Builders of small assembly and packing machines need a four-axis SCARA robot arm to move light parts between trays, feeders and fixtures. They bolt it to their own pedestal and run it from a separate cabinet with 24 V and four 220 V servo channels of up to 400 W. We expect to sell 120 a year.

The pedestal plates exist: 250 mm square, with four M10 threads on 190 × 186 mm. Grippers clamp on a 16 mm h7 shank with a 7 mm through bore, and need three 4 mm air lines and 15 signal wires. Halls are dry, at 5 to 40 °C. The loaded tool must not sink when power is cut, and a fitter must be able to free it by hand after a safety stop. Running into an end stop at full speed must leave the arm usable. Covers must come off with the cables connected. ISO 10218-1 and IEC 60204-1 apply.

| Target | Value |
|---|---|
| Reach, stroke, payload | 600 mm, 300 mm, 3 kg |
| Shank's end, from the mounting face | 150 mm above to 100 mm below |
| Range: shoulder, elbow, tool | ±115°, ±130°, ±180° |
| Top speed, tool raised: horizontal, vertical | 4.5 m/s, 0.8 m/s |
| Full-reach swing, 3 kg, tool raised | 3 m/s within 0.4 s, every 2 s |
| Turning a tool of 0.02 kg m² | 180° in 0.4 s |
| Downward press | 100 N |
| Repeatability | ±0.05 mm |
| Height above the plate | at most 950 mm |
| Mass | at most 30 kg |
| Cost to make, without cabinet | at most €6,000 |

## Design

**1. What each joint must deliver**

I take about 12 kg for the outer arm with its drives, centred 0.14 m past the elbow. Stretched, with 3 kg at the tool, the shoulder turns 12 × 0.49² + 3 × 0.60² + 0.25 for the inner arm = 4.2 kg m². Reaching 3 m/s in 0.4 s takes 12.5 rad/s².

| Joint | Needed | Given, rated / peak |
|---|---|---|
| Shoulder | 4.2 × 12.5 = 53 N m | 1.27 N m × 50 × 0.7 = 44 / 127 N m, the peak being the reducer's limit |
| Elbow, held during that swing | (12 × 0.14 × 0.49 + 3 × 0.25 × 0.60) × 12.5 = 16 N m | 25 / 56 N m, the reducer's limits |
| Lift | 100 N press | 0.64 N m × 2π / 0.020 m × 0.85 = 170 / 510 N |
| Roll | 0.02 × 79 rad/s² = 1.6 N m | 0.32 N m × 9.8 × 0.92 = 2.9 / 8.6 N m |

The shoulder exceeds its rating only while starting and stopping. Over a 2 s cycle its root-mean-square torque is 53 × √(0.8/2) = 34 N m.

**2. A 350 mm inner arm and a 250 mm outer arm**

Two arms of 300 mm would also reach 600 mm. But the outer arm carries three motors, and every millimetre of its length loads the elbow. A row of elbow motor, roll motor, intermediate shaft, lift screw and quill fits into 250 mm, so I stop there.

**3. Elbow and shoulder without backlash**

One arcminute of play at the shoulder moves the tool 0.17 mm, over three times the repeatability allowed. That rules out ordinary planetary gearboxes. Both joints get 50:1 strain wave units, size 25 and size 20. Each brings its own crossed roller bearing, which saves a bored bearing housing. A turned adapter joins motor, shaft seal and reducer on one axis.

The inner arm is milled from 6061, 58 mm high and 90 mm wide, with 3.5 mm walls. With the elbow at a right angle, the outer arm twists it with 12 × 9.81 × 0.14 + 3 × 9.81 × 0.25 = 24 N m. An open channel resists pure torsion some 300 times less than a closed box of these walls, so a screwed 2.28 mm floor closes it.

**4. Cables over the arm, not through it**

Hollow joints would hide the harness, but need dearer reducers and a stripped arm to change one cable. A 34.5 mm conduit arches from behind the shoulder to 8 mm from the elbow axis, on a swivel at each end. It carries nine cables and three air tubes.

**5. Stopping a runaway arm**

Without a limit in its drive, the shoulder would reach 540°/s like the elbow, which has the same motor and ratio, and the arm would then hold 187 J. The stop depends on that limit: it is sized for 375°/s (6.54 rad/s), or ½ × 4.2 × 6.54² = 90 J. Taken up in 8 mm of urethane, that peaks near 2 × 90 / 0.008 = 23 kN. A 22 mm pin of 42CrMo4 in the arm meets a buffer on a block let into the base top. The force acts 14 mm below the pin's seat: 23,000 × 14 / 1,037 mm³ = 310 MPa in the pin. The elbow has smaller buffers on a block on top of the inner arm.

Acting 75 mm from the axis, the blow brakes the arm at 23,000 × 0.075 / 4.2 = 411 rad/s² and loads a held elbow with 16 × 411 / 12.5 = 526 N m, far over its reducer's 56. To keep within 56, the arm may slow at 12.5 × 56 / 16 = 44 rad/s² at most. The drive therefore holds the shoulder to 300°/s (5.24 rad/s). Against a fixed block that still leaves 526 × 300 / 375 = 421 N m, so just past ±115° a switch must cut the drive and the stop block slide between friction linings for 5.24² / (2 × 44) = 0.31 rad, or 18°. The friction has to be set with the motor's braking counted in. The blow at the elbow's own stop is still to be worked out. So is the lift's: at 1.1 m/s, the 4.5 kg of loaded quill alone brings ½ × 4.5 × 1.1² = 2.7 J to the 3 mm rubber on its collars, which means over 2 × 2.7 / 0.003 = 1.8 kN, and screw and rotor add to it. If the clamped collars would slip, they need thicker buffers or a pin.

**6. A lift beside the quill**

A combined screw and spline shaft would put the thrust on the tool's axis, but it is a costly bought part. The cost aim decides for a plain 16 mm ball spline with a separate 16 × 20 ball screw 44 mm behind it. The price is a bridge between them and a moment of 510 × 0.044 = 22 N m. A size 12 linear guide, good for 36 N m, takes it.

The 20 mm lead gives 1 m/s at the motor's rated 3,000 rpm; a 10 mm lead would need 4,800 rpm for 0.8 m/s. The motor's brake holds 1.27 × 2π / 0.020 = 400 N against about 44 N of loaded quill. A guarded button on the arm releases it while held. The loaded quill can then sink, so the fitter must support it, and the user panel needs a warning label, which isn't in the model yet.

The shank's diameter is fixed by the grippers, and it is slender. At full stroke its tip hangs 401 mm below the spline nut. The 3 m/s swing puts about 50 N on it and bends it 50 × 401³ / (3 × 206,000 × 3,100) = 1.7 mm. The controller must therefore slow the arm as the quill descends, to half speed at full stroke with 3 kg.

**7. Turning the tool through two belts**

One 18:44 belt stage would give under 0.8 N m continuously, so every such turn would run on the motor's overload. A first stage of 18:72 brings the ratio to 9.8. The four roll pulleys are bought. The spline nut is screwed to a sleeve, which turns on a matched, preloaded bearing pair, whose two spacers are ground to one length.

**8. Shapes that need no tooling at 120 a year**

A cast base would need a pattern, and then the same boring and drilling. I bolt and dowel the base from plates instead.

- **Base, arms and lift structure:** 6061, milled. The arm's pockets have 7.5 mm corners, which suit a stout cutter.
- **Adapters, nose, shoulder cap and sleeve:** turned, so that seats on one axis are cut together.
- **Panels and covers:** laser-cut 5052. The hood is a 1.21 mm strip rolled round the arm, with a welded roof.
- **User panel:** stainless sheet, unpainted, because plugs and fittings are changed there.
- **Bought:** motors, reducers, screw, spline, guide, bearings, belts, seals, fan, sockets and swivels.

**9. Supply, earth and heat**

Two round sockets at the rear take power and encoder signals; a 15-pole socket and three air unions serve the tool. A small board in the base backs up the encoders and fuses the 24 V for fan and brake button. Earth wires run to the rear plate, foot, base top and outer frame, and toothed washers bond the side panels, hood, filler and quill cover. The quill cover's screws sit in 9.5 mm counterbores, as the usual 8 mm would leave an 8 mm washer no play. A fan cools the shoulder motor. The direct way to it is about 150 mm, but laying its panel beside the base takes about 210 mm, so its leads are 400 mm long, with the slack tied up beside the board. A fitter takes off the opposite side panel first, which has no cables, and unties the slack from there. The outer arm's estimated 45 W leaves through its frame, hood and rear vents.

**10. Order of assembly**

1. Dowel and screw the walls to the foot; fit the board.
2. Build the shoulder drive and stop onto the base top; lower it onto the walls.
3. Add conduit block, rear plate and side panels.
4. Screw the inner arm to the shoulder reducer from above and cap it.
5. On the bench, fit elbow drive, nose, roll drive and quill to the outer frame.
6. Lower the lift over the quill as one group; add its belt and motor.
7. Set the outer arm on the inner arm and screw it from below.
8. Fit the user panel and harness, then hood, rear filler and quill cover.

For service, the quill cover (two screws), filler (three) and hood (six) come off in that order. With the arm stretched, the hood's open rear passes the conduit, so the harness stays connected.

**11. Check against the brief**

| Target | Verdict |
|---|---|
| Reach, stroke | Met: 600 mm, 300 mm |
| Payload | Met by calculation: 3 kg, with reduced speed when lowered |
| Shank's end | Met: 176 mm above to 124 mm below, for 150 and 100 mm |
| Ranges | Met: ±132°, ±145°, ±360°, for ±115°, ±130°, ±180°; the sliding stop brings the shoulder down to just over ±115° |
| Top speeds | Met at 3,000 rpm, with the shoulder held to 300°/s: 5.24 × 0.60 + 6.28 × 0.25 = 4.7 m/s, for 4.5 m/s; 1.0 m/s, for 0.8 m/s |
| Full-reach swing | Met by calculation: 53 of 127 N m peak, 34 of 44 N m rated |
| Tool turn | Met: 1.6 of 2.9 N m |
| Press | Met: 170 N rated, for 100 N |
| Repeatability | To be tested |
| Height | Met: 821 mm of at most 950 mm |
| Mass | To be tested; estimate 22 kg |
| Cost | Not costed: quotes for bought parts and machining must be added up against €6,000 before release; served by plates without patterns, the separate screw, bought pulleys and the outside conduit |
| Pedestal | Met: foot 214 × 210 mm, bolts on 190 × 186 mm |
| Shank, tool services | Met: 16 mm h7, with a 7 mm bore; three tubes, 15 lines |
| Cabinet | Met for power: motors of 400, 400, 200 and 100 W; the braking drives and the battery are still to be agreed |
| Tool held, freed by hand | Met: 400 N brake, acting through the lift's belt; button works after a safety stop and, once the cabinet has its battery, with the mains off |
| End stop at full speed | Missed: the blow at the shoulder overloads the elbow's reducer; to be tested with the sliding stop, and at the elbow's own stop; the lift's stops are open until their collars' grip is calculated |
| Covers off with cables connected | Met on the arm; on the base, the fan's 400 mm leads let its panel lie beside it |
| 5 to 40 °C | To be tested, above all the heat under the hood |
| Standards | Missed: the inner arm has no earth bond of its own. It needs a flexible earth lead, its path to be worked out; the rest is to be tested |

The first three of these points stay open: the sliding stop has to be drawn, and the buyer has yet to agree to the cabinet's drives and battery. The last is a trade-off that I accept:

- In a crash at 375°/s, the edge of the pin's seat sees about 310 MPa, above the yield of 6061-T6, and may bruise, which the sliding stop must prevent.
- Shoulder and elbow have no brakes, so the arm can be pushed free after a stop but may coast into it. I therefore specify drives for the cabinet that brake both motors on every stop, even if the mains fail, and free them at standstill; the run-out has to be measured, and the braking kept within the reducers' peaks.
- The brake button needs the cabinet's 24 V; without it, the quill would stay locked on a trapped hand. I therefore specify a battery in the cabinet that backs up this supply for an hour: 0.5 A × 1 h = 0.5 Ah.
- The conduit stands in the open above the arm.

The model that follows doesn't have the sliding stop, its switch, the inner arm's earth lead and the warning label yet. Please don't release the arm before they are in, nor run it from a cabinet without the shoulder's speed limit, motor braking and the battery.

design.py (build123d, millimetres) builds the pieces and their assembly, and ends with product, the parts list, where each made piece names the folder of its shop programs. Its other words: bodies: what moves as one, the first standing still; joins: how the copies of a body hold; joints: a tree, each at 0 in the pose drawn; stops: copies that meet at the end of a range; couples: gears, screws, belts and cables; cables: drawn only; order: each copy with the way it comes from, and how far; show: about six seconds of the product at work; stands: false if it is held, hung or bolted down; mounted: what a wall, door or bench holds; in_place: wound, tied or threaded where it sits; yearly: how many are made in a year; spec: the ratings, loads, sizes and flows of such a product; drives: what moves each axis; tools: tool points with their payload; unit: two parts of one bought reducer or screw. Part 1 of 4:

FILE: design.py
"""Four-axis SCARA robot arm: 600 mm reach, 300 mm stroke, 3 kg payload."""
import math
from collections import namedtuple
from functools import cache

from build123d import *


# ---- Axes
INNER_LENGTH, OUTER_LENGTH, STROKE = 350, 250, 300
OVERTRAVEL = 8  # beyond each end of the stroke, to the buffers
J1_RANGE, J2_RANGE, J4_RANGE = 132, 145, 360  # the buffers of shoulder and elbow are met just past these
J1_POSE, J2_POSE = -89, 83  # from straight ahead, which is -y
REDUCTION, SCREW_LEAD = 50, 20

# ---- Stock and standard holes
THIN, SHEET, THICK, PLATE, HEAVY_PLATE = 1.9, 2.28, 3.04, 4.76, 6.35
PITCH = {3: 0.5, 4: 0.7, 5: 0.8, 6: 1.0, 10: 1.5}
CLEAR = {3: 3.4, 4: 4.5, 5: 5.5, 6: 6.6, 10: 11}
SINK = {3: 6.5, 4: 8, 5: 9.5, 6: 11}
WASHER_D, WASHER_T, WASHER_SINK = 9, 0.8, 9.5  # ISO 10644 M4: captive on the screws that clamp the belts' adjusting slots
COUNTERSINK, HEAD_UNDER = 9.4, 0.22  # for ISO 10642 M4, whose head then lies so far under the face
DOWEL, DOWEL_LENGTH = 4, 12
DOWEL_DEPTH = DOWEL_LENGTH / 2 + 0.5
LEAD_IN, EDGE = 0.5, 0.8
PLAY = 0.04  # off a spigot's diameter
NIP = 0.3  # what a retainer or cap clamps stands so proud of its seat
BEARING_6000, BEARING_7001, BEARING_71808 = (10, 15.1, 26, 8), (12, 17.1, 28, 8), (40, 44.6, 52, 7)  # bore, over the inner ring, outside, width

# ---- Base
FRONT, REAR, BASE_HALF, BASE_TOP = -70, 140, 83, 235
FOOT_HALF, FOOT_T, FOOT_FLOOR, TOP_T = 107, 16, 5, 16
SIDE_IN, SIDE_T, FRONT_T = 70, 11, 12
FRONT_SKIN, TOP_RECESS = 3, 8
BASE_MID, BASE_DEPTH = (FRONT + REAR) / 2, REAR - FRONT
WALL_H = BASE_TOP - TOP_T - FOOT_T
WALL_REAR = REAR - 3
WINDOW_Z, WINDOW_H = 103, 170  # in the walls
SIDE_X, FRONT_Y = SIDE_IN + SIDE_T / 2, FRONT + 7


def both(points):
    """The points and their mirror images across x = 0."""
    return [(s * x, y) for x, y in points for s in (1, -1)]


def pair(points):
    """The points and their mirror images across y = 0."""
    return [(x, s * y) for x, y in points for s in (1, -1)]


def polar(radius, angle):
    return radius * math.cos(math.radians(angle)), radius * math.sin(math.radians(angle))


def ring(diameter, count, start=0, centre=(0, 0)):
    return [tuple(c + v for c, v in zip(centre, polar(diameter / 2, start + 360 * k / count))) for k in range(count)]


def square(side, centre=(0, 0)):
    return ring(side * math.sqrt(2), 4, 45, centre)


FOOT_BOLTS = both([(95, BASE_MID - 93), (95, BASE_MID + 93)])  # table face: 4 x M10 on 190 x 186
FOOT_POCKETS, FOOT_POCKET_DEPTH = both([(94, BASE_MID - 45), (94, BASE_MID + 45)]), 11
LOCATING_X, LOCATING_DEPTH = 93, 8  # 6 H7 hole and 6 mm slot in the table face
SIDE_FOOT_Y, FRONT_FOOT_X = (-45, 35, 115), 45
SIDE_TOP_Y, FRONT_TOP_X = (-52, -36, -20, 60, 81, 102, 123), 52
FOOT_SCREWS = both([(SIDE_X, y) for y in SIDE_FOOT_Y] + [(FRONT_FOOT_X, FRONT_Y)])
TOP_SCREWS = both([(SIDE_X, y) for y in SIDE_TOP_Y] + [(FRONT_TOP_X, FRONT_Y)])
WALL_DOWEL_Y = 10
WALL_DOWELS = both([(SIDE_X, WALL_DOWEL_Y)])
# On walls and panels, heights count from the top of the foot.
PANEL_SCREWS = [(y, h) for y in (-62, 130) for h in (20, 101, 182)]
CORNER_Y, CORNER_HEIGHTS = FRONT + FRONT_T / 2, (60, 141)
REAR_HEIGHTS = (36, 116, 166)
FAN, FAN_T, FAN_AT, FAN_BORE = 60, 10, (-8, 82), 57
FAN_SCREWS = square(50)  # 60 mm fan: holes on a 50 mm square
VENTS = [(BASE_MID + 16 + 11 * k, 140) for k in range(-4, 5)]
POWER_AT, SIGNAL_AT, DSUB_AT = (32, 58), (-32, 58), (-34, 106)
REAR_UNIONS = [(10 + 20 * k, 106) for k in range(3)]
SOCKET_BODY, SOCKET_SCREWS = 26, square(28)
DSUB_SCREWS, DSUB_CUTOUT = both([(16.65, 0)]), (27.4, 11.4)  # D-sub, shell size A
BOARD_AT, BOARD_SIZE, BOARD_T, SPACER_H = (0, 80), (92, 60), 1.6, 10
BOARD_SCREWS = pair(both([(41, 25)]))
BOARD_PLUGS = {"supply": (-8, 21), "brake": (10, 21), "fan": (26, 21), "backup": (-27, 21)}
CELL_AT, CELL_HOLES = (0, -14), [(-23.24, 6), (23.24, -6)]  # AA cell holder and its two fixing holes
FOOT_EARTH, TOP_EARTH, REAR_EARTH = (56, 48), (-56, 66), (0, 30)
BLOCK_HALF, BLOCK_FRONT_R, BLOCK_REAR, BLOCK_H = 40, 89, 138, 14
CONDUIT_Y, CONDUIT_D, CONDUIT_BORE, CABLE_WAY = 113, 34.5, 26, 34
CONDUIT_THREAD, CONDUIT_PITCH = 32, 1.5
BLOCK_SCREWS, BLOCK_EARTH = both([(32, 131)]), (29, 120)
BLOCK_SUNK_SCREWS, M5_SUNK = both([(20, 96)]), 5.5  # the inner arm passes over these
# The shoulder stop takes the arm's 90 J at 375 degrees a second, beyond its drive's limit, in 8 mm of a buffer, with about 23 kN
STOP_RADIUS, STOP_D, STOP_ANGLE, STOP_BUFFER_T, STOP_STUD = 75, 22, 148, 16, 10  # the angle: from straight ahead to the middle of a buffer
STOP_RING, STOP_HEIGHT, STOP_SUNK, STOP_BUFFER_Z = (64, 86.5), 29, 3, 17
STOP_BOLTS, STOP_CORNER, STOP_PLAY = both([(11, 74)]), 3, 0.05

# ---- Motors and reducers
MOTOR_60 = dict(side=60, corner=80, flange=7.5, pilot=50, pilot_h=3, shaft=14, reach=30, screw=5, holes=ring(70, 4, 45), notch=19, cap=24)
MOTOR_40 = dict(side=40, corner=54, flange=5, pilot=30, pilot_h=2.5, shaft=8, reach=25, screw=4, holes=ring(46, 2, 45), notch=12, cap=20)
MOTORS = {
    "400 W": dict(MOTOR_60, body=88, brake=0, plugs={"power": 12, "encoder": -12}),
    "200 W": dict(MOTOR_60, body=62, brake=30, plugs={"power": -12, "encoder": 12, "brake": 0}),
    "100 W": dict(MOTOR_40, body=65, brake=0, plugs={"power": -6, "encoder": 6}),
}
PLUG_OUT, PLUG_SEAT, PLUG_LENGTH, PLUG_BARB = 6.5, 26, 17, 0.4
SIZE_25 = dict(spline=85, spline_t=11, bore=63, outer=110, length=36, screw=4, inner_holes=ring(76, 12), outer_holes=ring(102, 12, 15), seals=(66, 90))
SIZE_20 = dict(spline=70, spline_t=9.5, bore=50, outer=90, length=32, screw=3, inner_holes=ring(62, 12), outer_holes=ring(84, 12, 15), seals=(53, 74))
GENERATOR_HUB, GENERATOR_PLATE, GENERATOR_SCREWS = 30, 29, ring(21, 2, 90)
PORT_THREAD, PORT_PITCH, PORT_PLUG = 32, 1.5, 6  # on each joint's axis: for grease, and to free the motor's shaft from its wave generator
CORD, GROOVE_DEPTH = 1.5, 1.2
ADAPTER_T, SEAL_D, SEAL_T, SEAL_Z = 14, 24, 6, 3.2  # from the motor's face to the reducer's; lip seal 14 x 24 x 6
ADAPTER_INSIDE = [(MOTOR_60["pilot"], SEAL_Z), (SEAL_D, SEAL_Z + SEAL_T), (20, ADAPTER_T)]
SHOULDER_SPIGOT, SHOULDER_SPIGOT_H, RING_D, RING_H = 90, 3, 124, 14
SHOULDER_ADAPTER = [(SHOULDER_SPIGOT - PLAY, SHOULDER_SPIGOT_H), (RING_D, SHOULDER_SPIGOT_H + RING_H)], ADAPTER_INSIDE + [(SIZE_25["spline"], SHOULDER_SPIGOT_H + RING_H)]
NECK_D, NECK_H = 100, 16
ELBOW_ADAPTER = [(NECK_D - PLAY, NECK_H)], ADAPTER_INSIDE + [(SIZE_20["spline"], NECK_H)]
SHOULDER_SCREWS, NECK_SCREWS = ring(108, 8, 22.5), ring(85, 8, 22.5)
J1_FACE = BASE_TOP - SHOULDER_SPIGOT_H
J1_OUTPUT = J1_FACE + ADAPTER_T + SIZE_25["length"]

# ---- Inner arm
ARM_BOTTOM, ARM_H, ARM_HALF, ARM_WALL = 250, 58, 45, 3.5
ARM_TOP = ARM_BOTTOM + ARM_H
SHOULDER_D, ELBOW_D, BLEND = 125, 127, 10
GROOVE_R, GROOVE_H = 88, 13
ARM_POCKETS = [(93, 206.5, ARM_WALL), (210, 244, 20), (247.5, 286, ARM_WALL)]  # from below: start, end and roof, which is thick under the elbow stop
FLOOR_X, FLOOR_SIZE, FLOOR_RECESS, FLOOR_PITCH = (ARM_POCKETS[0][0] + ARM_POCKETS[-1][1]) / 2, (199, 86.6), 4.5, 37.5  # closes the arm to a box
FLOOR_SCREWS = pair([(FLOOR_PITCH * (k - 2.5), 38) for k in range(6)]) + both([(2.5 * FLOOR_PITCH, 0)])
CAP_WELL, ELBOW_RECESS, ELBOW_WEB = 20, 2, 8
CAP_D, CAP_T, CAP_SPIGOT, CAP_SCREWS = 118, 4, 88, ring(104, 2)
SHOULDER_CAP = [(CAP_SPIGOT - 0.2, 2), (CAP_D, 2 + CAP_T)], []
ELBOW_CAP_SCREWS = ring(110, 4)
STOP_X, STOP_SIZE, STOP_SLANT, STOP_SCREWS = 225, (22, 36, 17), 15, pair([(-3.5, 8.5)])  # its ends are turned toward the outer arm's flank
STOP_POCKET = 4  # the arm takes the blow on the wall of this pocket
BUFFER_D, BUFFER_T, BUFFER_FLOOR, BUFFER_AT = 16, 8.5, 1.5, (3, 9)  # at: toward the elbow, and above the arm
PIN_LENGTH, PIN_SEAT, PIN_SINK = 50, 25, 10
STOP_PIN = [(STOP_D - PLAY, PIN_LENGTH)], [(SINK[6], PIN_SINK), (CLEAR[6], PIN_LENGTH)]

# ---- Outer arm: x runs from the elbow to the quill
FRAME_BOTTOM, SEAM, FRAME_TOP = 312, 354, 367
OUTER_HALF, OUTER_REAR_R, OUTER_BLEND = 48, 58, 25
TROUGH_FLOOR, UPPER_FLOOR, TROUGH_WALL, PAD_Y = 320, 333, 8.5, 30.5
J2_FACE = 325
J2_OUTPUT = J2_FACE - ADAPTER_T - SIZE_20["length"]
HOOD_TOP, DECK, SLOPE = 545, 513, (102, 127)
SLOPE_ANGLE = math.degrees(math.atan2(HOOD_TOP - DECK, SLOPE[1] - SLOPE[0]))
COVER_T, BEND_R, COVER_PLAY, COVER_HOLE = 1.21, 1.5, 0.5, 5
HOOD_SCREW_Z, HOOD_SCREWS = 360, [(0, OUTER_REAR_R), (OUTER_LENGTH / 2, OUTER_HALF), (OUTER_LENGTH, OUTER_HALF)]
HOOD_GAP = 22  # degrees each side of the rear: with the arm stretched, the hood lifts off past the conduit
FILLER_X, GAP_HALF = round(polar(-OUTER_REAR_R, HOOD_GAP)[0], 1), round(polar(OUTER_REAR_R - COVER_T, HOOD_GAP)[1], 1)
FILLER_SCREW_Y, TONGUE_END, TONGUE_SCREW, TONGUE_R = 12, -12, (-24, 0), 24
FILLER_VENT, FILLER_VENTS = (28, 3), [z + 7 * k for z in (378, 460) for k in range(6)]
TOWER_R, TOWER_LENGTH, TOWER_TOP, TOWER_ROUND = 38, 48, 821, 4
TOWER_BOTTOM, TOWER_SCREWS = HOOD_TOP - 8, pair([(-16, 12)])  # the screws from the ball screw's axis
TOWER_LIP, TOWER_RIM, TOWER_ROOF, TOWER_BOSS = 2, 4.5, 1.5, 4  # of its cap
FITTING_X, DECK_UNIONS, DECK_BUTTON, DECK_DSUB = 8, [(50, 30), (72, 30), (56, 8)], (78, 6), (68, -24)
PANEL_X, PANEL_HALF = (-7.5, 94), 42.5
POSTS, POST_AF, POST_THREAD, POST_STUD = pair([(0, 38.5), (36, 38.5)]), 7.938, 9.5, 16
POST_H = DECK - SHEET - FRAME_TOP
FRAME_EARTH = (45, -8)

# ---- Belts
# Pitch, its line over the tips, the groove's depth, the radii of root and tips; the belt's back and width, and the pulley's face.
Form = namedtuple("Form", "pitch line depth root tip back width face")
HTD_5 = Form(5, 0.57, 2.16, 1.6, 0.48, 1.7, 10, 12)  # bears 180 N; the lift's peak is 110
GT_3 = Form(3, 0.38, 1.14, 0.85, 0.25, 1.3, 9, 10.5)  # bears 180 N; the first roll stage's peak is 112
GT_5 = Form(5, 0.57, 1.93, 1.45, 0.42, 1.7, 12, 13.5)  # bears 335 N; the second roll stage's peak is 246
FLANK, FLANGE, THIN_FLANGE = 7, 1.5, 1
Wheel = namedtuple("Wheel", "teeth form")
LIFT, PINION_1, WHEEL_1, PINION_2, WHEEL_2 = Wheel(22, HTD_5), Wheel(18, GT_3), Wheel(72, GT_3), Wheel(18, GT_5), Wheel(44, GT_5)
J4_X, INTER_X, J3_X, SCREW_X = 64.5, 139.5, 138.5, 206
STAGE_2_Z = 339.5  # lower edge of the teeth
STAGE_1_Z, LIFT_Z = STAGE_2_Z + GT_5.face + THIN_FLANGE, 371.5


def tip_diameter(wheel):
    return round(wheel.teeth * wheel.form.pitch / math.pi - 2 * wheel.form.line, 2)


def flanged(wheel, diameter):
    """The steps of a pinion between two flanges."""
    return [(diameter, THIN_FLANGE), (tip_diameter(wheel), THIN_FLANGE + wheel.form.face), (diameter, 2 * THIN_FLANGE + wheel.form.face)]


KEYWAY_4, KEYWAY_5 = (4, 7.8), (5, 9.3)  # DIN 6885 on 12 and 14 mm: width, and reach from the axis
KEYSEAT_4 = 3.5  # its floor, from the axis
HUB = 8
J4_PULLEY_H, PINION_H = 2 * THIN_FLANGE + GT_3.face + HUB, 2 * THIN_FLANGE + GT_5.face
J4_PULLEY = flanged(PINION_1, 22) + [(16, J4_PULLEY_H)], [(8, J4_PULLEY_H)]
J3_PULLEY = [(28, HUB), (39, HUB + FLANGE), (tip_diameter(LIFT), HUB + FLANGE + HTD_5.face)], [(14, HUB + FLANGE + HTD_5.face)]
SCREW_PULLEY = [(39, FLANGE), (tip_diameter(LIFT), FLANGE + HTD_5.face), (18, 18 + NIP)], [(12, 18 + NIP)]
INTER_PINION = flanged(PINION_2, 33), [(12, PINION_H)]
INTER_PULLEY = [(tip_diameter(WHEEL_1), GT_3.face)], [(12, HUB), (56, GT_3.face)]
OUTPUT_TEETH, OUTPUT_H = STAGE_2_Z - UPPER_FLOOR, STAGE_2_Z + GT_5.face - UPPER_FLOOR
OUTPUT_PULLEY = [(44, OUTPUT_TEETH - THIN_FLANGE), (74, OUTPUT_TEETH), (tip_diameter(WHEEL_2), OUTPUT_H)], [(40, 10), (18, OUTPUT_H)]
PINION_Z, STUB_THREAD = 21.5, 9
STUB_END = PINION_Z + PINION_H + HUB - NIP
INTER_SHAFT = [(10, 19), (14, PINION_Z), (11.98, STUB_END)], []
CLIP_GROOVE = (8, 1.1)  # DIN 6799, size 8
BRACKET_SCREWS, BRACKET_SINK, ADJUST = ring(46, 4, 45), 5, 4  # from under the frame, so that a key reaches them with all belts on
J4_PLATE_SCREWS, J3_PLATE_SCREWS = pair(both([(11, 37.5)])), pair(both([(16, 37)]))
BRACKET_SCREW_LENGTH, PLATE_SCREW_LENGTH = 10, 14
SET_SCREW_IN = 4  # from the end of the hub

# ---- Nose and quill
NOSE_BOTTOM, NOSE_FLANGE_T, NOSE_D = 285, 11, 68
NOSE_H = UPPER_FLOOR - NOSE_BOTTOM - NIP
NOSE = [(NOSE_D, FRAME_BOTTOM - NOSE_FLANGE_T - NOSE_BOTTOM), (84, FRAME_BOTTOM - NOSE_BOTTOM), (NOSE_D - PLAY, NOSE_H)], [(54, 9.5), (48, 12), (52, NOSE_H)]
NOSE_SCREWS, NOSE_RING_SCREWS = ring(76, 4, 45), ring(60, 4)
NOSE_BEARING_Z, NOSE_BEARING_W = NOSE_BOTTOM + 12, BEARING_71808[3]
NOSE_SPAN = UPPER_FLOOR - NOSE_BEARING_Z - 2 * NOSE_BEARING_W
# The two spacers are ground together to one length, so the clamped bearings keep the preload that is ground into them
INNER_SPACER, OUTER_SPACER = ([(44, NOSE_SPAN)], [(40.1, NOSE_SPAN)]), ([(51.9, NOSE_SPAN)], [(48, NOSE_SPAN)])
SLEEVE_BOTTOM, SLEEVE_TOP = 284, UPPER_FLOOR + OUTPUT_PULLEY[1][0][1] - NIP
SLEEVE = [(52, 10), (44, NOSE_BEARING_Z - SLEEVE_BOTTOM), (40, SLEEVE_TOP - SLEEVE_BOTTOM)], [(31, 44), (18, SLEEVE_TOP - SLEEVE_BOTTOM)]
SPLINE_SCREWS, SPLINE_FLANGE_T, PULLEY_SCREWS = ring(40, 4), 7, ring(29, 4, 45)
QUILL_D, QUILL_TIP = 16, 176
COLLAR_T, COLLAR_BUFFER_D, COLLAR_SLIT, COLLAR_SCREW = 12, 35, 1.5, (14, 5)
COLLAR = [(44, COLLAR_T)], [(QUILL_D, COLLAR_T)]
COLLAR_BUFFER_T = 3

# ---- Lift
STAND_X, STAND_HALF, STAND_ROOF, STAND_TOP = (87.5, 225), 44, 386, 404
J3_FACE = 401
STAND_SEAT, STAND_STEP_X, STAND_SCREW_Z = J3_FACE - HEAVY_PLATE, 171, 390
STAND_SCREWS, STAND_DOWELS = pair([(95, 36.5), (188, 36.5)]), pair([(199, 36.5)])
STAND_SLOT = 1  # the stand takes its second dowel in a slot that points at the first
COLUMN_X, COLUMN_SIZE, COLUMN_TOP, HEAD_T = 178, (12, 30), 804, 10  # at the upper buffer the ball nut's screws are 5 under the head plate
COLUMN_H, COLUMN_SCREWS, HEAD_TOP = COLUMN_TOP - STAND_TOP, pair([(0, 9)]), COLUMN_TOP + HEAD_T
HEAD_SEAT = BEARING_6000[3] + 0.7  # the screw's upper bearing floats
BRIDGE_TOP, BRIDGE_T, BRIDGE_HALF, THRUST_PAIR = 776, 19, 18, 2 * BEARING_7001[3]
THRUST_SEAT = THRUST_PAIR - NIP
RETAINER_SCREWS, BALL_NUT_SCREWS, BALL_NUT_D = square(26), ring(38, 4, 45), 28
SCREW_BOTTOM, QUILL_BORE = 361, 7
# A 12 mm miniature guide beside screw and quill takes the moment of their offset: 22 N m at peak thrust, of the 36 that it bears.
RAIL_X, RAIL_BOTTOM, RAIL_SIZE, RAIL_PITCH = 231, STAND_TOP + 1, (375, 12, 8), 25
RAIL_HOLES = [(RAIL_PITCH * (k + 0.5), 0) for k in range(RAIL_SIZE[0] // RAIL_PITCH)]
RUNNER_Z, RUNNER_SIZE, GUIDE_H, RUNNER_SCREWS, RUNNER_THREAD = 742.5, (45.4, 27, 10), 13, square(20), 4
RAIL_Y, EAR_SIZE = -BRIDGE_HALF - GUIDE_H, (28, 5, 29)
MAST_SIZE, MAST_FOOT, MAST_SCREW_Y = (HEAD_TOP - 0.5 - STAND_TOP, 44, 5), (30, 12), 14  # the rail's post; its foot's length and thickness
MAST_TOP_SCREWS = pair([(COLUMN_H + 4, 9)])
MAST_AT, HORN_END = (RAIL_X, RAIL_Y - MAST_FOOT[1] / 2), RAIL_X + MAST_SIZE[1] / 2 + 1
MAST_SCREWS = both([(MAST_SCREW_Y, 0)])

UP = (Align.CENTER, Align.CENTER, Align.MIN)
DOWN = (Align.CENTER, Align.CENTER, Align.MAX)


# ======== Features that many pieces share. Each cuts along -z of the current locations.
def from_top(points, z, centre=(0, 0)):
    return [Pos(x + centre[0], y + centre[1], z) for x, y in points]


def from_below(points, z, centre=(0, 0)):
    return [place * Rot(180, 0, 0) for place in from_top(points, z, centre)]


def facing(point, direction):
    return Plane(point, z_dir=direction).location


def drilled(diameter, depth):
    Cylinder(diameter / 2, depth, align=DOWN, mode=Mode.SUBTRACT)


def tapped(size, depth):
    drilled(size, depth)
    drilled(size - PITCH[size], depth + 2 * PITCH[size])


def edge_threads(holes):
    for place, size, depth in holes:
        with Locations(place):
            tapped(size, depth)


def counterbored(size, sink, depth):
    drilled(SINK[size], sink)
    drilled(CLEAR[size], depth)


def dowelled():
    drilled(DOWEL, DOWEL_DEPTH)
    drilled(DOWEL - 0.2, DOWEL_DEPTH + 0.5)


def seat(diameter, depth):
    drilled(diameter, depth)
    Cone(diameter / 2 - 0.1, diameter / 2 + LEAD_IN, LEAD_IN + 0.1, align=DOWN, mode=Mode.SUBTRACT)


def contour(steps, way):
    """(radius, z) along stepped diameters from z = 0 up, with a lead-in on each outer corner. way: 1 outside, -1 inside."""
    points, start = [], 0
    for k, (diameter, end) in enumerate(steps):
        r = diameter / 2
        for z, other, inward in ((start, k - 1, 1), (end, k + 1, -1)):
            proud = way * (r - steps[other][0] / 2) if 0 <= other < len(steps) else 9
            lead = min(LEAD_IN, 0.2 * (end - start) + 0.05, 0.3 if proud < 1.5 else 9)
            corner = [(r - way * lead, z), (r, z + inward * lead)][::inward] if proud > 0.5 else [(r, z)]
            points += corner
        start = end
    return points


def section(outside, inside):
    """Half section of a turned piece, from its steps (diameter, up to z)."""
    bore = contour(inside, -1) if inside else [(0, 0), (0, outside[-1][1])]
    return Plane.XZ * Face(Wire.make_polygon(contour(outside, 1) + bore[::-1]))


def half_section(points):
    return Plane.XZ * Face(Wire.make_polygon(points))


def countersunk(depth):
    drilled(CLEAR[4], depth)
    Cone(CLEAR[4] / 2, COUNTERSINK / 2, (COUNTERSINK - CLEAR[4]) / 2, align=DOWN, mode=Mode.SUBTRACT)


def tooth_gaps(wheel, z):
    """All that lies round the teeth. A groove has a round root, flared flanks and rounded tips."""
    form, tip = wheel.form, tip_diameter(wheel) / 2
    start = Vector(polar(form.root, 90 + FLANK))
    end = start + Vector(polar(form.depth, FLANK))
    with BuildSketch() as groove:
        Circle(form.root)
        Polygon((start.X, -start.Y), (end.X, -end.Y), (end.X, end.Y), (start.X, start.Y), align=None)
    with BuildSketch() as teeth:
        Circle(tip)
        with PolarLocations(tip - form.depth + form.root, wheel.teeth):
            add(groove.sketch, mode=Mode.SUBTRACT)
        fillet([v for v in teeth.vertices() if math.hypot(v.X, v.Y) > tip - 0.01], form.tip)
    with BuildSketch(Plane.XY.offset(z)) as gaps:
        Circle(tip + 1)
        add(teeth.sketch, mode=Mode.SUBTRACT)
    return gaps.sketch


def keyway(width, reach, height):
    Box(reach, width, height, align=(Align.MIN, Align.CENTER, Align.MIN), mode=Mode.SUBTRACT)


def rims(part):
    """The outer edges of the lowest and the highest face."""
    faces = part.faces().filter_by(Plane.XY).group_by(Axis.Z)
    return [edge for face in (*faces[0], *faces[-1]) for edge in face.outer_wire().edges()]


# ======== Base
@cache
def make_foot_plate():
    with BuildPart() as foot:
        with BuildSketch():
            with Locations((0, BASE_MID)):
                RectangleRounded(2 * FOOT_HALF, BASE_DEPTH, 5)
        extrude(amount=FOOT_T)
        chamfer(rims(foot), LEAD_IN)
        with BuildSketch(Plane.XY.offset(FOOT_FLOOR)):
            with Locations((0, BASE_MID + 3)):
                RectangleRounded(130, 182, 12)
        extrude(amount=FOOT_T, mode=Mode.SUBTRACT)
        with BuildSketch():  # open under the motor
            with Locations((0, -4)):
                RectangleRounded(116, 84, 12)
        extrude(amount=FOOT_T, mode=Mode.SUBTRACT)
        with BuildSketch():
            with Locations(FOOT_POCKETS):
                SlotOverall(68, 17, rotation=90)
        extrude(amount=FOOT_POCKET_DEPTH, mode=Mode.SUBTRACT)
        with Locations(from_top(FOOT_BOLTS, FOOT_T)):
            drilled(CLEAR[10], FOOT_T)
        with Locations(from_below(FOOT_SCREWS, 0)):
            counterbored(6, 7, FOOT_T)
        with Locations(from_top(WALL_DOWELS, FOOT_T)):
            dowelled()
        with Locations(from_top(BOARD_SCREWS, FOOT_FLOOR, BOARD_AT)):
            tapped(3, FOOT_FLOOR)
        with Locations(from_top([FOOT_EARTH], FOOT_FLOOR)):
            tapped(4, FOOT_FLOOR)
        with Locations(from_below([(LOCATING_X, BASE_MID)], 0)):
            drilled(6, LOCATING_DEPTH)
            drilled(5.8, LOCATING_DEPTH + 0.5)
        with BuildSketch():
            with Locations((-LOCATING_X, BASE_MID)):
                SlotCenterToCenter(5, 6)
        extrude(amount=LOCATING_DEPTH, mode=Mode.SUBTRACT)
    return foot.part


# Holes in the walls' edges, each wall lying flat with its height along y: (place, thread, depth).
SIDE_EDGE_HOLES = (
    [(facing((y, WALL_H, SIDE_T / 2), (0, 1, 0)), 5, 11) for y in SIDE_TOP_Y]
    + [(facing((y, 0, SIDE_T / 2), (0, -1, 0)), 6, 13) for y in SIDE_FOOT_Y]
    + [(facing((WALL_REAR, h, SIDE_T / 2), (1, 0, 0)), 4, 9) for h in REAR_HEIGHTS]
)
SIDE_EDGE_DOWELS = [facing((WALL_DOWEL_Y, h, SIDE_T / 2), (0, way, 0)) for h, way in ((0, -1), (WALL_H, 1))]
FRONT_EDGE_HOLES = (
    [(facing((s * FRONT_TOP_X, WALL_H, FRONT_Y - FRONT), (0, 1, 0)), 5, 11) for s in (1, -1)]
    + [(facing((s * FRONT_FOOT_X, 0, FRONT_Y - FRONT), (0, -1, 0)), 6, 13) for s in (1, -1)]
    + [(facing((s * SIDE_IN, h, FRONT_T / 2), (s, 0, 0)), 4, 11) for s in (1, -1) for h in CORNER_HEIGHTS]
)


@cache
def make_front_wall():
    with BuildPart() as wall:
        with Locations((0, WALL_H / 2)):
            Box(2 * SIDE_IN, WALL_H, FRONT_T, align=UP)
        with BuildSketch(Plane.XY.offset(FRONT_SKIN)):
            with Locations((0, WINDOW_Z)):
                RectangleRounded(110, WINDOW_H, 12)
        extrude(amount=FRONT_T, mode=Mode.SUBTRACT)
        edge_threads(FRONT_EDGE_HOLES)
    return wall.part


@cache
def make_right_wall():
    with BuildPart() as wall:
        with BuildSketch():
            with Locations(((FRONT + WALL_REAR) / 2, WALL_H / 2)):
                Rectangle(WALL_REAR - FRONT, WALL_H)
            with Locations(((FRONT + WALL_REAR) / 2, WINDOW_Z)):
                RectangleRounded(WALL_REAR - FRONT - 30, WINDOW_H, 12, mode=Mode.SUBTRACT)
        extrude(amount=SIDE_T)
        with Locations(from_top(PANEL_SCREWS, SIDE_T)):
            tapped(4, SIDE_T)
        with Locations(from_top([(CORNER_Y, h) for h in CORNER_HEIGHTS], SIDE_T)):
            counterbored(4, 4.5, SIDE_T)
        edge_threads(SIDE_EDGE_HOLES)
        with Locations(SIDE_EDGE_DOWELS):
            dowelled()
    return wall.part


@cache
def make_left_wall():
    with BuildPart() as wall:
        add(mirror(make_right_wall(), Plane.XY, mode=Mode.PRIVATE))
    return wall.part


STOP_SIDES = [(Rot(0, 0, 90 - s * (180 - STOP_ANGLE)), s) for s in (1, -1)]
STOP_FACES = [turn * facing((STOP_RADIUS, s * STOP_BUFFER_T / 2, STOP_BUFFER_Z), (0, -s, 0)) for turn, s in STOP_SIDES]
STOP_FACE_HOLES = [(place, 6, STOP_STUD + 2) for place in STOP_FACES]


def shoulder_stop_plan(play=0):
    with BuildSketch() as plan:
        Circle(STOP_RING[1] + play)
        Circle(STOP_RING[0] - play, mode=Mode.SUBTRACT)
        for turn, s in STOP_SIDES:
            with Locations(turn * Pos(0, s * (STOP_BUFFER_T / 2 - play + 100))):
                Rectangle(200, 200, mode=Mode.INTERSECT)
        fillet([v for v in plan.vertices() if abs(v.X) > 1], STOP_CORNER + play)
    return plan.sketch


@cache
def make_shoulder_stop():
    """Stands behind the ring in a pocket of the base top, with a buffer on each end"""
    with BuildPart() as stop:
        extrude(shoulder_stop_plan(), amount=STOP_HEIGHT)
        chamfer(rims(stop), LEAD_IN)
        with Locations(from_below(STOP_BOLTS, 0)):
            tapped(10, 19.5)
        edge_threads(STOP_FACE_HOLES)
    return stop.part


@cache
def make_base_top():
    with BuildPart() as top:
        with Locations((0, BASE_MID)):
            Box(2 * BASE_HALF, BASE_DEPTH, TOP_T, align=UP)
        chamfer(rims(top), LEAD_IN)
        with BuildSketch():
            with Locations((0, CONDUIT_Y)):
                RectangleRounded(130, 48, 10)
        extrude(amount=TOP_RECESS, mode=Mode.SUBTRACT)
        extrude(Pos(0, 0, TOP_T) * shoulder_stop_plan(STOP_PLAY), amount=-STOP_SUNK, mode=Mode.SUBTRACT)
        with Locations(from_top(STOP_BOLTS, TOP_T)):
            drilled(CLEAR[10], TOP_T)
        with Locations((0, 0, TOP_T)):
            seat(SHOULDER_SPIGOT, TOP_T)
        with Locations((0, CONDUIT_Y, TOP_T)):
            seat(CABLE_WAY, TOP_T)
        with Locations(from_top(TOP_SCREWS, TOP_T)):
            counterbored(5, M5_SUNK, TOP_T)
        with Locations(from_below(SHOULDER_SCREWS, 0)):
            counterbored(5, 7, TOP_T)
        with Locations(from_top(BLOCK_SCREWS + BLOCK_SUNK_SCREWS + [BLOCK_EARTH], TOP_T)):
            tapped(5, TOP_T)
        with Locations(from_below([TOP_EARTH], 0)):
            tapped(4, 7)
        with Locations(from_below(WALL_DOWELS, 0)):
            dowelled()
    return top.part


def side_panel():
    with BuildSketch() as panel:
        with Locations((BASE_MID, WALL_H / 2)):
            RectangleRounded(BASE_DEPTH, WALL_H - 0.6, 1)
        with Locations(PANEL_SCREWS):
            Circle(CLEAR[4] / 2, mode=Mode.SUBTRACT)
    return panel.sketch


@cache
def make_fan_panel():
    with BuildPart() as panel:
        extrude(side_panel(), amount=THIN)
        with Locations((*FAN_AT, THIN)):
            drilled(FAN_BORE, THIN)
            with Locations(FAN_SCREWS):
                drilled(CLEAR[4], THIN)
    return panel.part


@cache
def make_vent_panel():
    with BuildPart() as panel:
        extrude(side_panel(), amount=THIN)
        with BuildSketch():
            with Locations(VENTS):
                SlotOverall(64, 4, rotation=90)
        extrude(amount=THIN, mode=Mode.SUBTRACT)
    return panel.part


@cache
def make_connector_plate():
    with BuildPart() as plate:
        with BuildSketch():
            with Locations((0, WALL_H / 2)):
                RectangleRounded(2 * (SIDE_IN + SIDE_T) - 0.6, WALL_H - 0.6, 1)
            with Locations(both([(SIDE_X, h) for h in REAR_HEIGHTS])):
                Circle(CLEAR[4] / 2, mode=Mode.SUBTRACT)
            with Locations(POWER_AT, SIGNAL_AT):
                Circle(SOCKET_BODY / 2 + 0.25, mode=Mode.SUBTRACT)
            with Locations(REAR_UNIONS):
                Circle(6.25, mode=Mode.SUBTRACT)
            with Locations(DSUB_AT):
                RectangleRounded(*DSUB_CUTOUT, 2, mode=Mode.SUBTRACT)
        extrude(amount=THICK)
        with Locations(from_top(SOCKET_SCREWS, THICK, POWER_AT) + from_top(SOCKET_SCREWS, THICK, SIGNAL_AT) + from_top(DSUB_SCREWS, THICK, DSUB_AT)):
            tapped(3, THICK)
        with Locations(from_top([REAR_EARTH], THICK)):
            tapped(4, THICK)
    return plate.part


@cache
def make_conduit_block():
    with BuildPart() as block:
        with BuildSketch() as plan:
            Rectangle(2 * BLOCK_HALF, BLOCK_REAR, align=(Align.CENTER, Align.MIN))
            Circle(BLOCK_FRONT_R, mode=Mode.SUBTRACT)  # round the shoulder stop
            fillet(plan.vertices(), 6)
        extrude(amount=BLOCK_H)
        chamfer(rims(block), LEAD_IN)
        with Locations((0, CONDUIT_Y, BLOCK_H)):
            drilled(CONDUIT_THREAD, BLOCK_H)  # tapped for the conduit fitting
        with Locations(from_top(BLOCK_SCREWS + [BLOCK_EARTH], BLOCK_H)):
            drilled(CLEAR[5], BLOCK_H)
        with Locations(from_top(BLOCK_SUNK_SCREWS, BLOCK_H)):
            counterbored(5, M5_SUNK, BLOCK_H)
    return block.part


@cache
def make_battery_board():
    with BuildPart() as board:
        with BuildSketch():
            RectangleRounded(*BOARD_SIZE, 3)
            with Locations(BOARD_SCREWS):
                Circle(1.6, mode=Mode.SUBTRACT)
            with Locations(from_top(CELL_HOLES, 0, CELL_AT)):
                Circle(1.32, mode=Mode.SUBTRACT)
        extrude(amount=BOARD_T)
    return board.part


# ======== Shoulder, inner arm and elbow
@cache
def make_shoulder_adapter():
    """The dark ring. The motor's face is at z = 0, the reducer sits in the recess above."""
    with BuildPart() as adapter:
        revolve(section(*SHOULDER_ADAPTER), Axis.Z)
        with Locations(from_below(SIZE_25["inner_holes"], 0)):
            counterbored(4, 4.5, ADAPTER_T)
        with Locations(from_below(MOTOR_60["holes"], 0)):
            tapped(5, 9.8)
        with Locations(from_below(SHOULDER_SCREWS, SHOULDER_SPIGOT_H)):
            tapped(5, 8.5)
    return adapter.part


@cache
def make_elbow_adapter():
    """The neck between the arms. The motor's face is at z = 0."""
    with BuildPart() as adapter:
        revolve(section(*ELBOW_ADAPTER), Axis.Z)
        with Locations(from_below(SIZE_20["inner_holes"], 0)):
            counterbored(3, 6.5, ADAPTER_T)
        with Locations(from_below(MOTOR_60["holes"], 0)):
            tapped(5, 9.8)
        with Locations(from_below(NECK_SCREWS, 0)):
            tapped(5, 9.8)
    return adapter.part


def arm_hollow(start, end):
    """A pocket of the arm, with a boss left for each screw of its floor"""
    with BuildSketch() as plan:
        with Locations(((start + end) / 2, 0)):
            Rectangle(end - start, 2 * (ARM_HALF - ARM_WALL))
        with Locations(from_top(FLOOR_SCREWS, 0, (FLOOR_X, 0))):
            Circle(4.5, mode=Mode.SUBTRACT)
        offset(amount=-7.5)
        offset(amount=7.5)
    return plan.sketch


def elbow_stop_plan(play=0):
    width, length, _ = STOP_SIZE
    with BuildSketch() as plan:
        Trapezoid(length, width, 90 - STOP_SLANT, rotation=-90)
        fillet(plan.vertices(), STOP_CORNER)
        if play:
            offset(amount=play)
    return plan.sketch


PIN_THREAD = (from_below([(STOP_RADIUS, 0)], GROOVE_H + PIN_SEAT)[0], 6, 12)


@cache
def make_inner_arm():
    elbow, shoulder_floor, elbow_floor = (INNER_LENGTH, 0), J1_OUTPUT - ARM_BOTTOM, J2_OUTPUT - ARM_BOTTOM
    with BuildPart() as arm:
        with BuildSketch() as plan:
            Rectangle(INNER_LENGTH, 2 * ARM_HALF, align=(Align.MIN, Align.CENTER))
            Circle(SHOULDER_D / 2)
            with Locations(elbow):
                Circle(ELBOW_D / 2)
            fillet([v for v in plan.vertices() if abs(abs(v.Y) - ARM_HALF) < 0.01], BLEND)
        extrude(amount=ARM_H)
        chamfer(arm.faces().sort_by(Axis.Z)[-1].edges(), EDGE)
        with BuildSketch():  # the groove in which the arm passes over the shoulder stop
            Circle(GROOVE_R)
            Circle(SHOULDER_D / 2, mode=Mode.SUBTRACT)
        extrude(amount=GROOVE_H, mode=Mode.SUBTRACT)
        with BuildSketch():  # for the floor
            with Locations((FLOOR_X, 0)):
                RectangleRounded(FLOOR_SIZE[0] + 0.4, FLOOR_SIZE[1] + 0.4, 6)
        extrude(amount=FLOOR_RECESS, mode=Mode.SUBTRACT)
        for start, end, roof in ARM_POCKETS:
            extrude(arm_hollow(start, end), amount=ARM_H - roof, mode=Mode.SUBTRACT)
        with Locations(from_below(FLOOR_SCREWS, FLOOR_RECESS, (FLOOR_X, 0))):
            tapped(4, 9)
        with Locations(from_top([(0, 0), elbow], ARM_H)):
            drilled(PORT_THREAD, ARM_H)  # tapped for the port plugs
        # shoulder: the reducer's outer ring enters from below, its screws from above
        with Locations(from_below([(0, 0)], 0)):
            seat(SIZE_25["outer"], shoulder_floor)
        with Locations((0, 0, ARM_H)):
            seat(CAP_SPIGOT, CAP_WELL)
        with Locations(from_top(SIZE_25["outer_holes"], ARM_H)):
            counterbored(4, ARM_H - shoulder_floor - 10, ARM_H - shoulder_floor)
        with Locations(from_top(CAP_SCREWS, ARM_H)):
            tapped(4, 9)
        # elbow: the ring enters from above, its screws from below
        with Locations((*elbow, ARM_H)):
            seat(SIZE_20["outer"], ARM_H - elbow_floor)
        with Locations(from_below([elbow], 0)):
            drilled(CAP_D + 1, ELBOW_RECESS)
        with BuildSketch():
            with Locations(elbow):
                Circle(CAP_D / 2 - 1)
                with Locations(ELBOW_CAP_SCREWS):
                    Circle(4.5, mode=Mode.SUBTRACT)
            offset(amount=-7.5)
            offset(amount=7.5)
        extrude(amount=elbow_floor - ELBOW_WEB, mode=Mode.SUBTRACT)
        with Locations(from_below(SIZE_20["outer_holes"], elbow_floor - ELBOW_WEB, elbow)):
            drilled(CLEAR[3], ELBOW_WEB)
        with Locations(from_below(ELBOW_CAP_SCREWS, ELBOW_RECESS, elbow)):
            tapped(3, 7.5)
        extrude(Pos(STOP_X, 0, ARM_H) * elbow_stop_plan(STOP_PLAY), amount=-STOP_POCKET, mode=Mode.SUBTRACT)
        with Locations(from_top(STOP_SCREWS, ARM_H - STOP_POCKET, (STOP_X, 0))):
            tapped(5, 11)
        with Locations(from_below([(STOP_RADIUS, 0)], GROOVE_H)):
            seat(STOP_D, PIN_SEAT)
        edge_threads([PIN_THREAD])
    return arm.part


@cache
def make_arm_floor():
    with BuildPart() as floor:
        with BuildSketch():
            RectangleRounded(*FLOOR_SIZE, 6)
            with Locations(FLOOR_SCREWS):
                Circle(CLEAR[4] / 2, mode=Mode.SUBTRACT)
        extrude(amount=SHEET)
    return floor.part


@cache
def make_shoulder_cap():
    top = SHOULDER_CAP[0][-1][1]
    with BuildPart() as cap:
        revolve(section(*SHOULDER_CAP), Axis.Z)
        with Locations(from_top(CAP_SCREWS, top)):
            countersunk(top)
    return cap.part


@cache
def make_elbow_cap():
    with BuildPart() as cap:
        with BuildSketch():
            Circle(CAP_D / 2)
            with Locations(ELBOW_CAP_SCREWS):
                Circle(CLEAR[3] / 2, mode=Mode.SUBTRACT)
        extrude(amount=THIN)
    return cap.part


@cache
def make_stop_pin():
    with BuildPart() as pin:
        revolve(section(*STOP_PIN), Axis.Z)
    return pin.part


BUFFER_Y = STOP_SIZE[1] / 2 - (STOP_SIZE[0] / 2 + BUFFER_AT[0]) * math.tan(math.radians(STOP_SLANT))
STOP_ENDS = [facing((BUFFER_AT[0], s * BUFFER_Y, STOP_POCKET + BUFFER_AT[1]), polar(1, s * (90 - STOP_SLANT))) for s in (1, -1)]
STOP_END_HOLES = [(place, 3, 5.3) for place in STOP_ENDS]
ELBOW_STOP_H = STOP_POCKET + STOP_SIZE[2]


@cache
def make_elbow_stop():
    with BuildPart() as stop:
        extrude(elbow_stop_plan(), amount=ELBOW_STOP_H)
        chamfer(rims(stop), LEAD_IN)
        with Locations(from_top(STOP_SCREWS, ELBOW_STOP_H)):
            counterbored(5, M5_SUNK, ELBOW_STOP_H)
        edge_threads(STOP_END_HOLES)
    return stop.part


@cache
def make_generator_plate():
    """Ties a wave generator to the end of its motor's shaft"""
    with BuildPart() as plate:
        with BuildSketch():
            Circle(GENERATOR_PLATE / 2)
            Circle(CLEAR[5] / 2, mode=Mode.SUBTRACT)
            with Locations(GENERATOR_SCREWS):
                Circle(CLEAR[3] / 2, mode=Mode.SUBTRACT)
        extrude(amount=SHEET)
    return plate.part


@cache
def make_shaft_washer():
    with BuildPart() as washer:
        with BuildSketch():
            Circle(10)
            Circle(CLEAR[4] / 2, mode=Mode.SUBTRACT)
        extrude(amount=SHEET)
    return washer.part


# ======== Outer arm
def outer_plan(inset=0):
    """Straight sides and a round nose, blended into the wider round over the elbow."""
    with BuildSketch() as plan:
        with Locations((OUTER_LENGTH / 2, 0)):
            SlotCenterToCenter(OUTER_LENGTH, 2 * (OUTER_HALF - inset))
        Circle(OUTER_REAR_R - inset)
        fillet([v for v in plan.vertices() if 0 < v.X < OUTER_REAR_R and abs(v.Y) > 1], OUTER_BLEND + inset)
    return plan.sketch


def trough_plan():
    """The frame's hollow, with pads left along its walls for the posts, the motor plate, the stand and the hood's filler."""
    with BuildSketch() as plan:
        add(outer_plan(TROUGH_WALL))
        for x, length, y in ((0, 12, PAD_Y + 2), (65.5, 71, PAD_Y), (193, 26, PAD_Y)):
            with Locations(pair([(x, y + 15)])):
                RectangleRounded(length, 30, 3, mode=Mode.SUBTRACT)
        with Locations((FILLER_X + COVER_T, 0)):
            Rectangle(2 * FILLER_PAD, 2 * OUTER_REAR_R, mode=Mode.SUBTRACT)
        offset(amount=-7.5)
        offset(amount=7.5)
    return plan.sketch


LIP_INSET, CLIP_ROOM, FILLER_PAD = COVER_T + 0.3, 4, 8  # the hood is open at the rear, and its screws draw it onto the lip
LIP_HOLES = [(facing((x, s * (y - LIP_INSET), HOOD_SCREW_Z - FRAME_BOTTOM), (0, s, 0)), 4, 8.6) for x, y in HOOD_SCREWS for s in (1, -1)]
FILLER_HOLES = [(facing((FILLER_X + COVER_T, s * FILLER_SCREW_Y, HOOD_SCREW_Z - FRAME_BOTTOM), (-1, 0, 0)), 4, FILLER_PAD + 1.4) for s in (1, -1)]


@cache
def make_outer_frame():
    top, floor, upper = (z - FRAME_BOTTOM for z in (FRAME_TOP, TROUGH_FLOOR, UPPER_FLOOR))
    nose = (OUTER_LENGTH, 0)
    with BuildPart() as frame:
        extrude(outer_plan(), amount=SEAM - FRAME_BOTTOM)
        chamfer(frame.faces().sort_by(Axis.Z)[0].edges(), EDGE)
        with BuildSketch():  # the lip inside the hood, with a flat for the filler
            add(outer_plan(LIP_INSET))
            with Locations((FILLER_X + COVER_T, 0)):
                Rectangle(20, 2 * OUTER_REAR_R, align=(Align.MAX, Align.CENTER), mode=Mode.SUBTRACT)
        extrude(amount=top)
        extrude(Pos(0, 0, upper) * trough_plan(), amount=top, mode=Mode.SUBTRACT)
        with BuildSketch(Plane.XY.offset(floor)):
            with Locations((131, 0)):
                RectangleRounded(150, 2 * PAD_Y - 1, 10)
        extrude(amount=upper, mode=Mode.SUBTRACT)
        with BuildSketch(Plane.XY.offset(floor)):  # room for the intermediate shaft's clip
            with Locations((INTER_X, 0)):
                SlotCenterToCenter(ADJUST, 18)
        extrude(amount=-CLIP_ROOM, mode=Mode.SUBTRACT)
        with BuildSketch():  # the elbow motor passes through
            RectangleRounded(MOTOR_60["side"] + 2, MOTOR_60["side"] + 2, 7.5)
        extrude(amount=upper, mode=Mode.SUBTRACT)
        with Locations(from_below([(0, 0)], 0)):
            seat(NECK_D, J2_FACE - FRAME_BOTTOM)
        with Locations(from_below([nose], 0)):
            seat(NOSE_D, upper)
        with Locations(from_top(NECK_SCREWS, upper)):
            drilled(CLEAR[5], upper)
        with Locations(from_below(NOSE_SCREWS, 0, nose)):
            tapped(4, 10.5)
        for width, depth in ((WASHER_SINK, BRACKET_SINK), (CLEAR[4], floor)):
            with BuildSketch():
                with Locations(from_top(BRACKET_SCREWS, 0, (INTER_X, 0))):
                    SlotCenterToCenter(ADJUST, width)
            extrude(amount=depth, mode=Mode.SUBTRACT)
        with Locations(from_top([FRAME_EARTH], upper)):
            tapped(4, floor)
        with Locations(from_top(POSTS, top) + from_top(J4_PLATE_SCREWS, top, (J4_X, 0))):
            tapped(4, 9.5)
        with Locations(from_top(STAND_SCREWS, top)):
            tapped(5, 13.5)
        with Locations(from_top(STAND_DOWELS, top)):
            dowelled()
        edge_threads(LIP_HOLES + FILLER_HOLES)
    return frame.part


def tower_plan(inset=0):
    with BuildSketch() as plan:
        with Locations((OUTER_LENGTH - TOWER_LENGTH / 2, 0)):
            SlotCenterToCenter(TOWER_LENGTH, 2 * (TOWER_R - inset))
    return plan.sketch


def panel_plan():
    with BuildSketch() as plan:
        with Locations((sum(PANEL_X) / 2, 0)):
            RectangleRounded(PANEL_X[1] - PANEL_X[0], 2 * PANEL_HALF, 6)
        with Locations((FITTING_X, 0)):
            Circle(30)
        fillet([v for v in plan.vertices() if v.X < 0 and 1 < abs(v.Y) < 30], 4)
    return plan.sketch


def hood_side(inset=0):
    """Seen from the side: the high front, the slope and the low rear deck. inset: 0 over the roof's sheet, its thickness under it."""
    high, low, ahead = HOOD_TOP - SEAM - inset, DECK - SEAM - inset, inset * math.tan(math.radians(SLOPE_ANGLE / 2))
    with BuildSketch(Plane.XZ) as side:
        Polygon((-80, -1), (320, -1), (320, high), (SLOPE[1] + ahead, high), (SLOPE[0] + ahead, low), (-80, low), align=None)
        for x, radius in zip(SLOPE, (BEND_R + inset, BEND_R + COVER_T - inset)):
            fillet([v for v in side.vertices() if abs(v.X - x - ahead) < 0.01], radius)
    return side.sketch


HOOD_HOLES = [facing((x, s * y, HOOD_SCREW_Z - SEAM), (0, s, 0)) for x, y in HOOD_SCREWS for s in (1, -1)]


@cache
def make_hood():
    """One strip, rolled round the nose and the elbow."""
    with BuildPart() as hood:
        with BuildSketch():
            add(outer_plan())
            add(outer_plan(COVER_T), mode=Mode.SUBTRACT)
            Polygon((0, 0), polar(80, 180 - HOOD_GAP), polar(80, 180 + HOOD_GAP), align=None, mode=Mode.SUBTRACT)
        extrude(amount=HOOD_TOP - SEAM)
        extrude(hood_side(COVER_T), amount=80, both=True, mode=Mode.INTERSECT)
        with Locations(HOOD_HOLES):
            drilled(COVER_HOLE, 2 * COVER_T)
    return hood.part


def roof_plan():
    """Open for the quill cover, for the user panel and, from there to the rear, for the conduit."""
    with BuildSketch() as plan:
        add(panel_plan())
        offset(amount=COVER_PLAY)
        Rectangle(2 * OUTER_REAR_R, 2 * GAP_HALF, align=(Align.MAX, Align.CENTER))
        add(tower_plan(-COVER_PLAY))
    with BuildSketch() as roof:
        add(outer_plan())
        add(plan.sketch, mode=Mode.SUBTRACT)
    return roof.sketch


@cache
def make_hood_roof():
    with BuildPart() as roof:
        extrude(roof_plan(), amount=HOOD_TOP - SEAM)
        extrude(hood_side(), amount=80, both=True, mode=Mode.INTERSECT)
        extrude(hood_side(COVER_T), amount=80, both=True, mode=Mode.SUBTRACT)
    return roof.part


FILLER_HALF, FILLER_BOTTOM = GAP_HALF - COVER_PLAY, COVER_PLAY
FILLER_PLACES = [facing((FILLER_X, s * FILLER_SCREW_Y, HOOD_SCREW_Z - SEAM), (-1, 0, 0)) for s in (1, -1)] + from_top([TONGUE_SCREW], DECK - SEAM + COVER_T)


@cache
def make_hood_filler():
    """Closes the hood's rear and lets air through it; its tongue lies on the user panel"""
    deck = DECK - SEAM
    with BuildPart() as filler:
        with BuildSketch(Plane.XZ) as side:
            Polygon((FILLER_X, FILLER_BOTTOM), (FILLER_X + COVER_T, FILLER_BOTTOM), (FILLER_X + COVER_T, deck), (TONGUE_END, deck),
                    (TONGUE_END, deck + COVER_T), (FILLER_X, deck + COVER_T), align=None)
            for x, radius in ((FILLER_X, BEND_R + COVER_T), (FILLER_X + COVER_T, BEND_R)):
                fillet([v for v in side.vertices() if abs(v.X - x) < 0.01 and v.Y > deck - 0.01], radius)
        extrude(amount=FILLER_HALF, both=True)
        with Locations((FITTING_X, 0, deck + COVER_T)):
            drilled(2 * TONGUE_R, COVER_T)
        with Locations(FILLER_PLACES):
            drilled(COVER_HOLE, COVER_T)
        with BuildSketch(Plane.YZ.offset(FILLER_X)):
            with Locations([(0, z - SEAM) for z in FILLER_VENTS]):
                SlotOverall(*FILLER_VENT)
        extrude(amount=COVER_T, mode=Mode.SUBTRACT)
    return filler.part

TOWER_H, TOWER_CAP_H = HEAD_TOP + TOWER_LIP - TOWER_BOTTOM, TOWER_TOP - HEAD_TOP


@cache
def make_quill_cover():
    """One strip, rolled to an oval tube and welded along its far side."""
    with BuildPart() as cover:
        extrude(tower_plan(), amount=TOWER_H)
        extrude(tower_plan(COVER_T), amount=TOWER_H, mode=Mode.SUBTRACT)
    return cover.part


@cache
def make_cover_cap():
    """Welded into the top of the quill cover, which hangs by it on the head plate."""
    with BuildPart() as cap:
        extrude(Pos(0, 0, TOWER_LIP) * tower_plan(), amount=TOWER_CAP_H - TOWER_LIP)
        fillet(cap.faces().sort_by(Axis.Z)[-1].edges(), TOWER_ROUND)
        extrude(tower_plan(COVER_T + 0.1), amount=TOWER_LIP)
        with BuildSketch():
            add(tower_plan(TOWER_RIM))
            with Locations(from_top(TOWER_SCREWS, 0, (SCREW_X, 0))):
                Circle(6, mode=Mode.SUBTRACT)
        extrude(amount=TOWER_CAP_H - TOWER_ROOF, mode=Mode.SUBTRACT)
        with Locations(from_top(TOWER_SCREWS, TOWER_CAP_H, (SCREW_X, 0))):
            drilled(WASHER_SINK, TOWER_CAP_H - TOWER_BOSS)  # room for a toothed washer
            drilled(CLEAR[4], TOWER_CAP_H)
    return cap.part


@cache
def make_user_panel():
    with BuildPart() as panel:
        with BuildSketch():
            add(panel_plan())
            with Locations(TONGUE_SCREW):  # under the filler's tongue
                RectangleRounded(14, 20, 3)
            with Locations((FITTING_X, 0)):
                Circle(CONDUIT_THREAD / 2 + 0.25, mode=Mode.SUBTRACT)
            with Locations(POSTS):
                Circle(CLEAR[4] / 2, mode=Mode.SUBTRACT)
            with Locations(DECK_UNIONS + [DECK_BUTTON]):
                Circle(6.25, mode=Mode.SUBTRACT)
            with Locations(DECK_DSUB):
                RectangleRounded(*DSUB_CUTOUT, 2, mode=Mode.SUBTRACT)
                with Locations(DSUB_SCREWS):
                    Circle(CLEAR[3] / 2, mode=Mode.SUBTRACT)
        extrude(amount=SHEET)
        with Locations(from_top([TONGUE_SCREW], SHEET)):
            tapped(4, SHEET)
    return panel.part


@cache
def make_panel_post():
    with BuildPart() as post:
        extrude(hexagon(POST_AF), amount=POST_H)
        with Locations(from_below([(0, 0)], 0) + from_top([(0, 0)], POST_H)):
            tapped(4, POST_THREAD)
    return post.part


# ======== Roll drive
@cache
def make_nose_housing():
    flange_bottom = NOSE[0][0][1]
    with BuildPart() as housing:
        revolve(section(*NOSE), Axis.Z)
        with Locations(from_below(NOSE_SCREWS, flange_bottom)):
            drilled(CLEAR[4], NOSE_FLANGE_T)
        with Locations(from_top(NOSE_RING_SCREWS, NOSE_H)):
            tapped(3, 7)
    return housing.part


@cache
def make_nose_retainer():
    with BuildPart() as retainer:
        with BuildSketch():
            Circle(NOSE_D / 2 - 0.25)
            Circle(24, mode=Mode.SUBTRACT)
            with Locations(NOSE_RING_SCREWS):
                Circle(CLEAR[3] / 2, mode=Mode.SUBTRACT)
        extrude(amount=SHEET)
    return retainer.part


@cache
def make_spline_sleeve():
    with BuildPart() as sleeve:
        revolve(section(*SLEEVE), Axis.Z)
        with Locations(from_below(SPLINE_SCREWS, 0)):
            tapped(4, 6.3)
        with Locations(from_top(PULLEY_SCREWS, SLEEVE_TOP - SLEEVE_BOTTOM)):
            tapped(4, 9)
    return sleeve.part


@cache
def make_inner_spacer():
    with BuildPart() as spacer:
        revolve(section(*INNER_SPACER), Axis.Z)
    return spacer.part


@cache
def make_outer_spacer():
    with BuildPart() as spacer:
        revolve(section(*OUTER_SPACER), Axis.Z)
    return spacer.part


CLIP_Z, STUB_KEY = 3, 20  # the clip's upper face; the key's length


@cache
def make_intermediate_shaft():
    with BuildPart() as shaft:
        revolve(section(*INTER_SHAFT), Axis.Z)
        with BuildSketch(Plane.XY.offset(CLIP_Z)):
            Circle(6)
            Circle(CLIP_GROOVE[0] / 2, mode=Mode.SUBTRACT)
        extrude(amount=-CLIP_GROOVE[1], mode=Mode.SUBTRACT)
        with BuildSketch(Plane.YZ.offset(KEYSEAT_4)):
            with Locations((0, STUB_END)):
                SlotOverall(2 * STUB_KEY, KEYWAY_4[0], rotation=90)
        extrude(amount=3, mode=Mode.SUBTRACT)
        with Locations((0, 0, STUB_END)):
            tapped(4, STUB_THREAD)
    return shaft.part


BRACKET_FOOT, BRACKET_H = 7, 18


@cache
def make_intermediate_bracket():
    with BuildPart() as bracket:
        with BuildSketch():
            RectangleRounded(44, 44, 5)
        extrude(amount=BRACKET_FOOT)
        with Locations(from_top(BRACKET_SCREWS, BRACKET_FOOT)):
            tapped(4, BRACKET_FOOT)
        Cylinder(17, BRACKET_H, align=UP)
        with Locations(from_below([(0, 0)], 0)):
            seat(BEARING_6000[2], 2 * BEARING_6000[3])
            drilled(22, BRACKET_H)
    return bracket.part


J4_SET_SCREW = facing((J4_PULLEY[0][-1][0] / 2, 0, J4_PULLEY_H - SET_SCREW_IN), (1, 0, 0))
J3_SET_SCREW = facing((J3_PULLEY[0][0][0] / 2, 0, SET_SCREW_IN), (1, 0, 0))


def motor_plate(motor, length, slots):
    with BuildSketch() as plate:
        RectangleRounded(length, 88, 4)
        Circle(motor["pilot"] / 2 + 0.1, mode=Mode.SUBTRACT)
        with Locations(slots):
            SlotCenterToCenter(ADJUST, CLEAR[4], mode=Mode.SUBTRACT)
    return plate.sketch


@cache
def make_roll_motor_plate():
    with BuildPart() as plate:
        extrude(motor_plate(MOTOR_40, 42, J4_PLATE_SCREWS), amount=PLATE)
        with Locations(from_top(MOTOR_40["holes"], PLATE)):
            tapped(4, PLATE)
    return plate.part
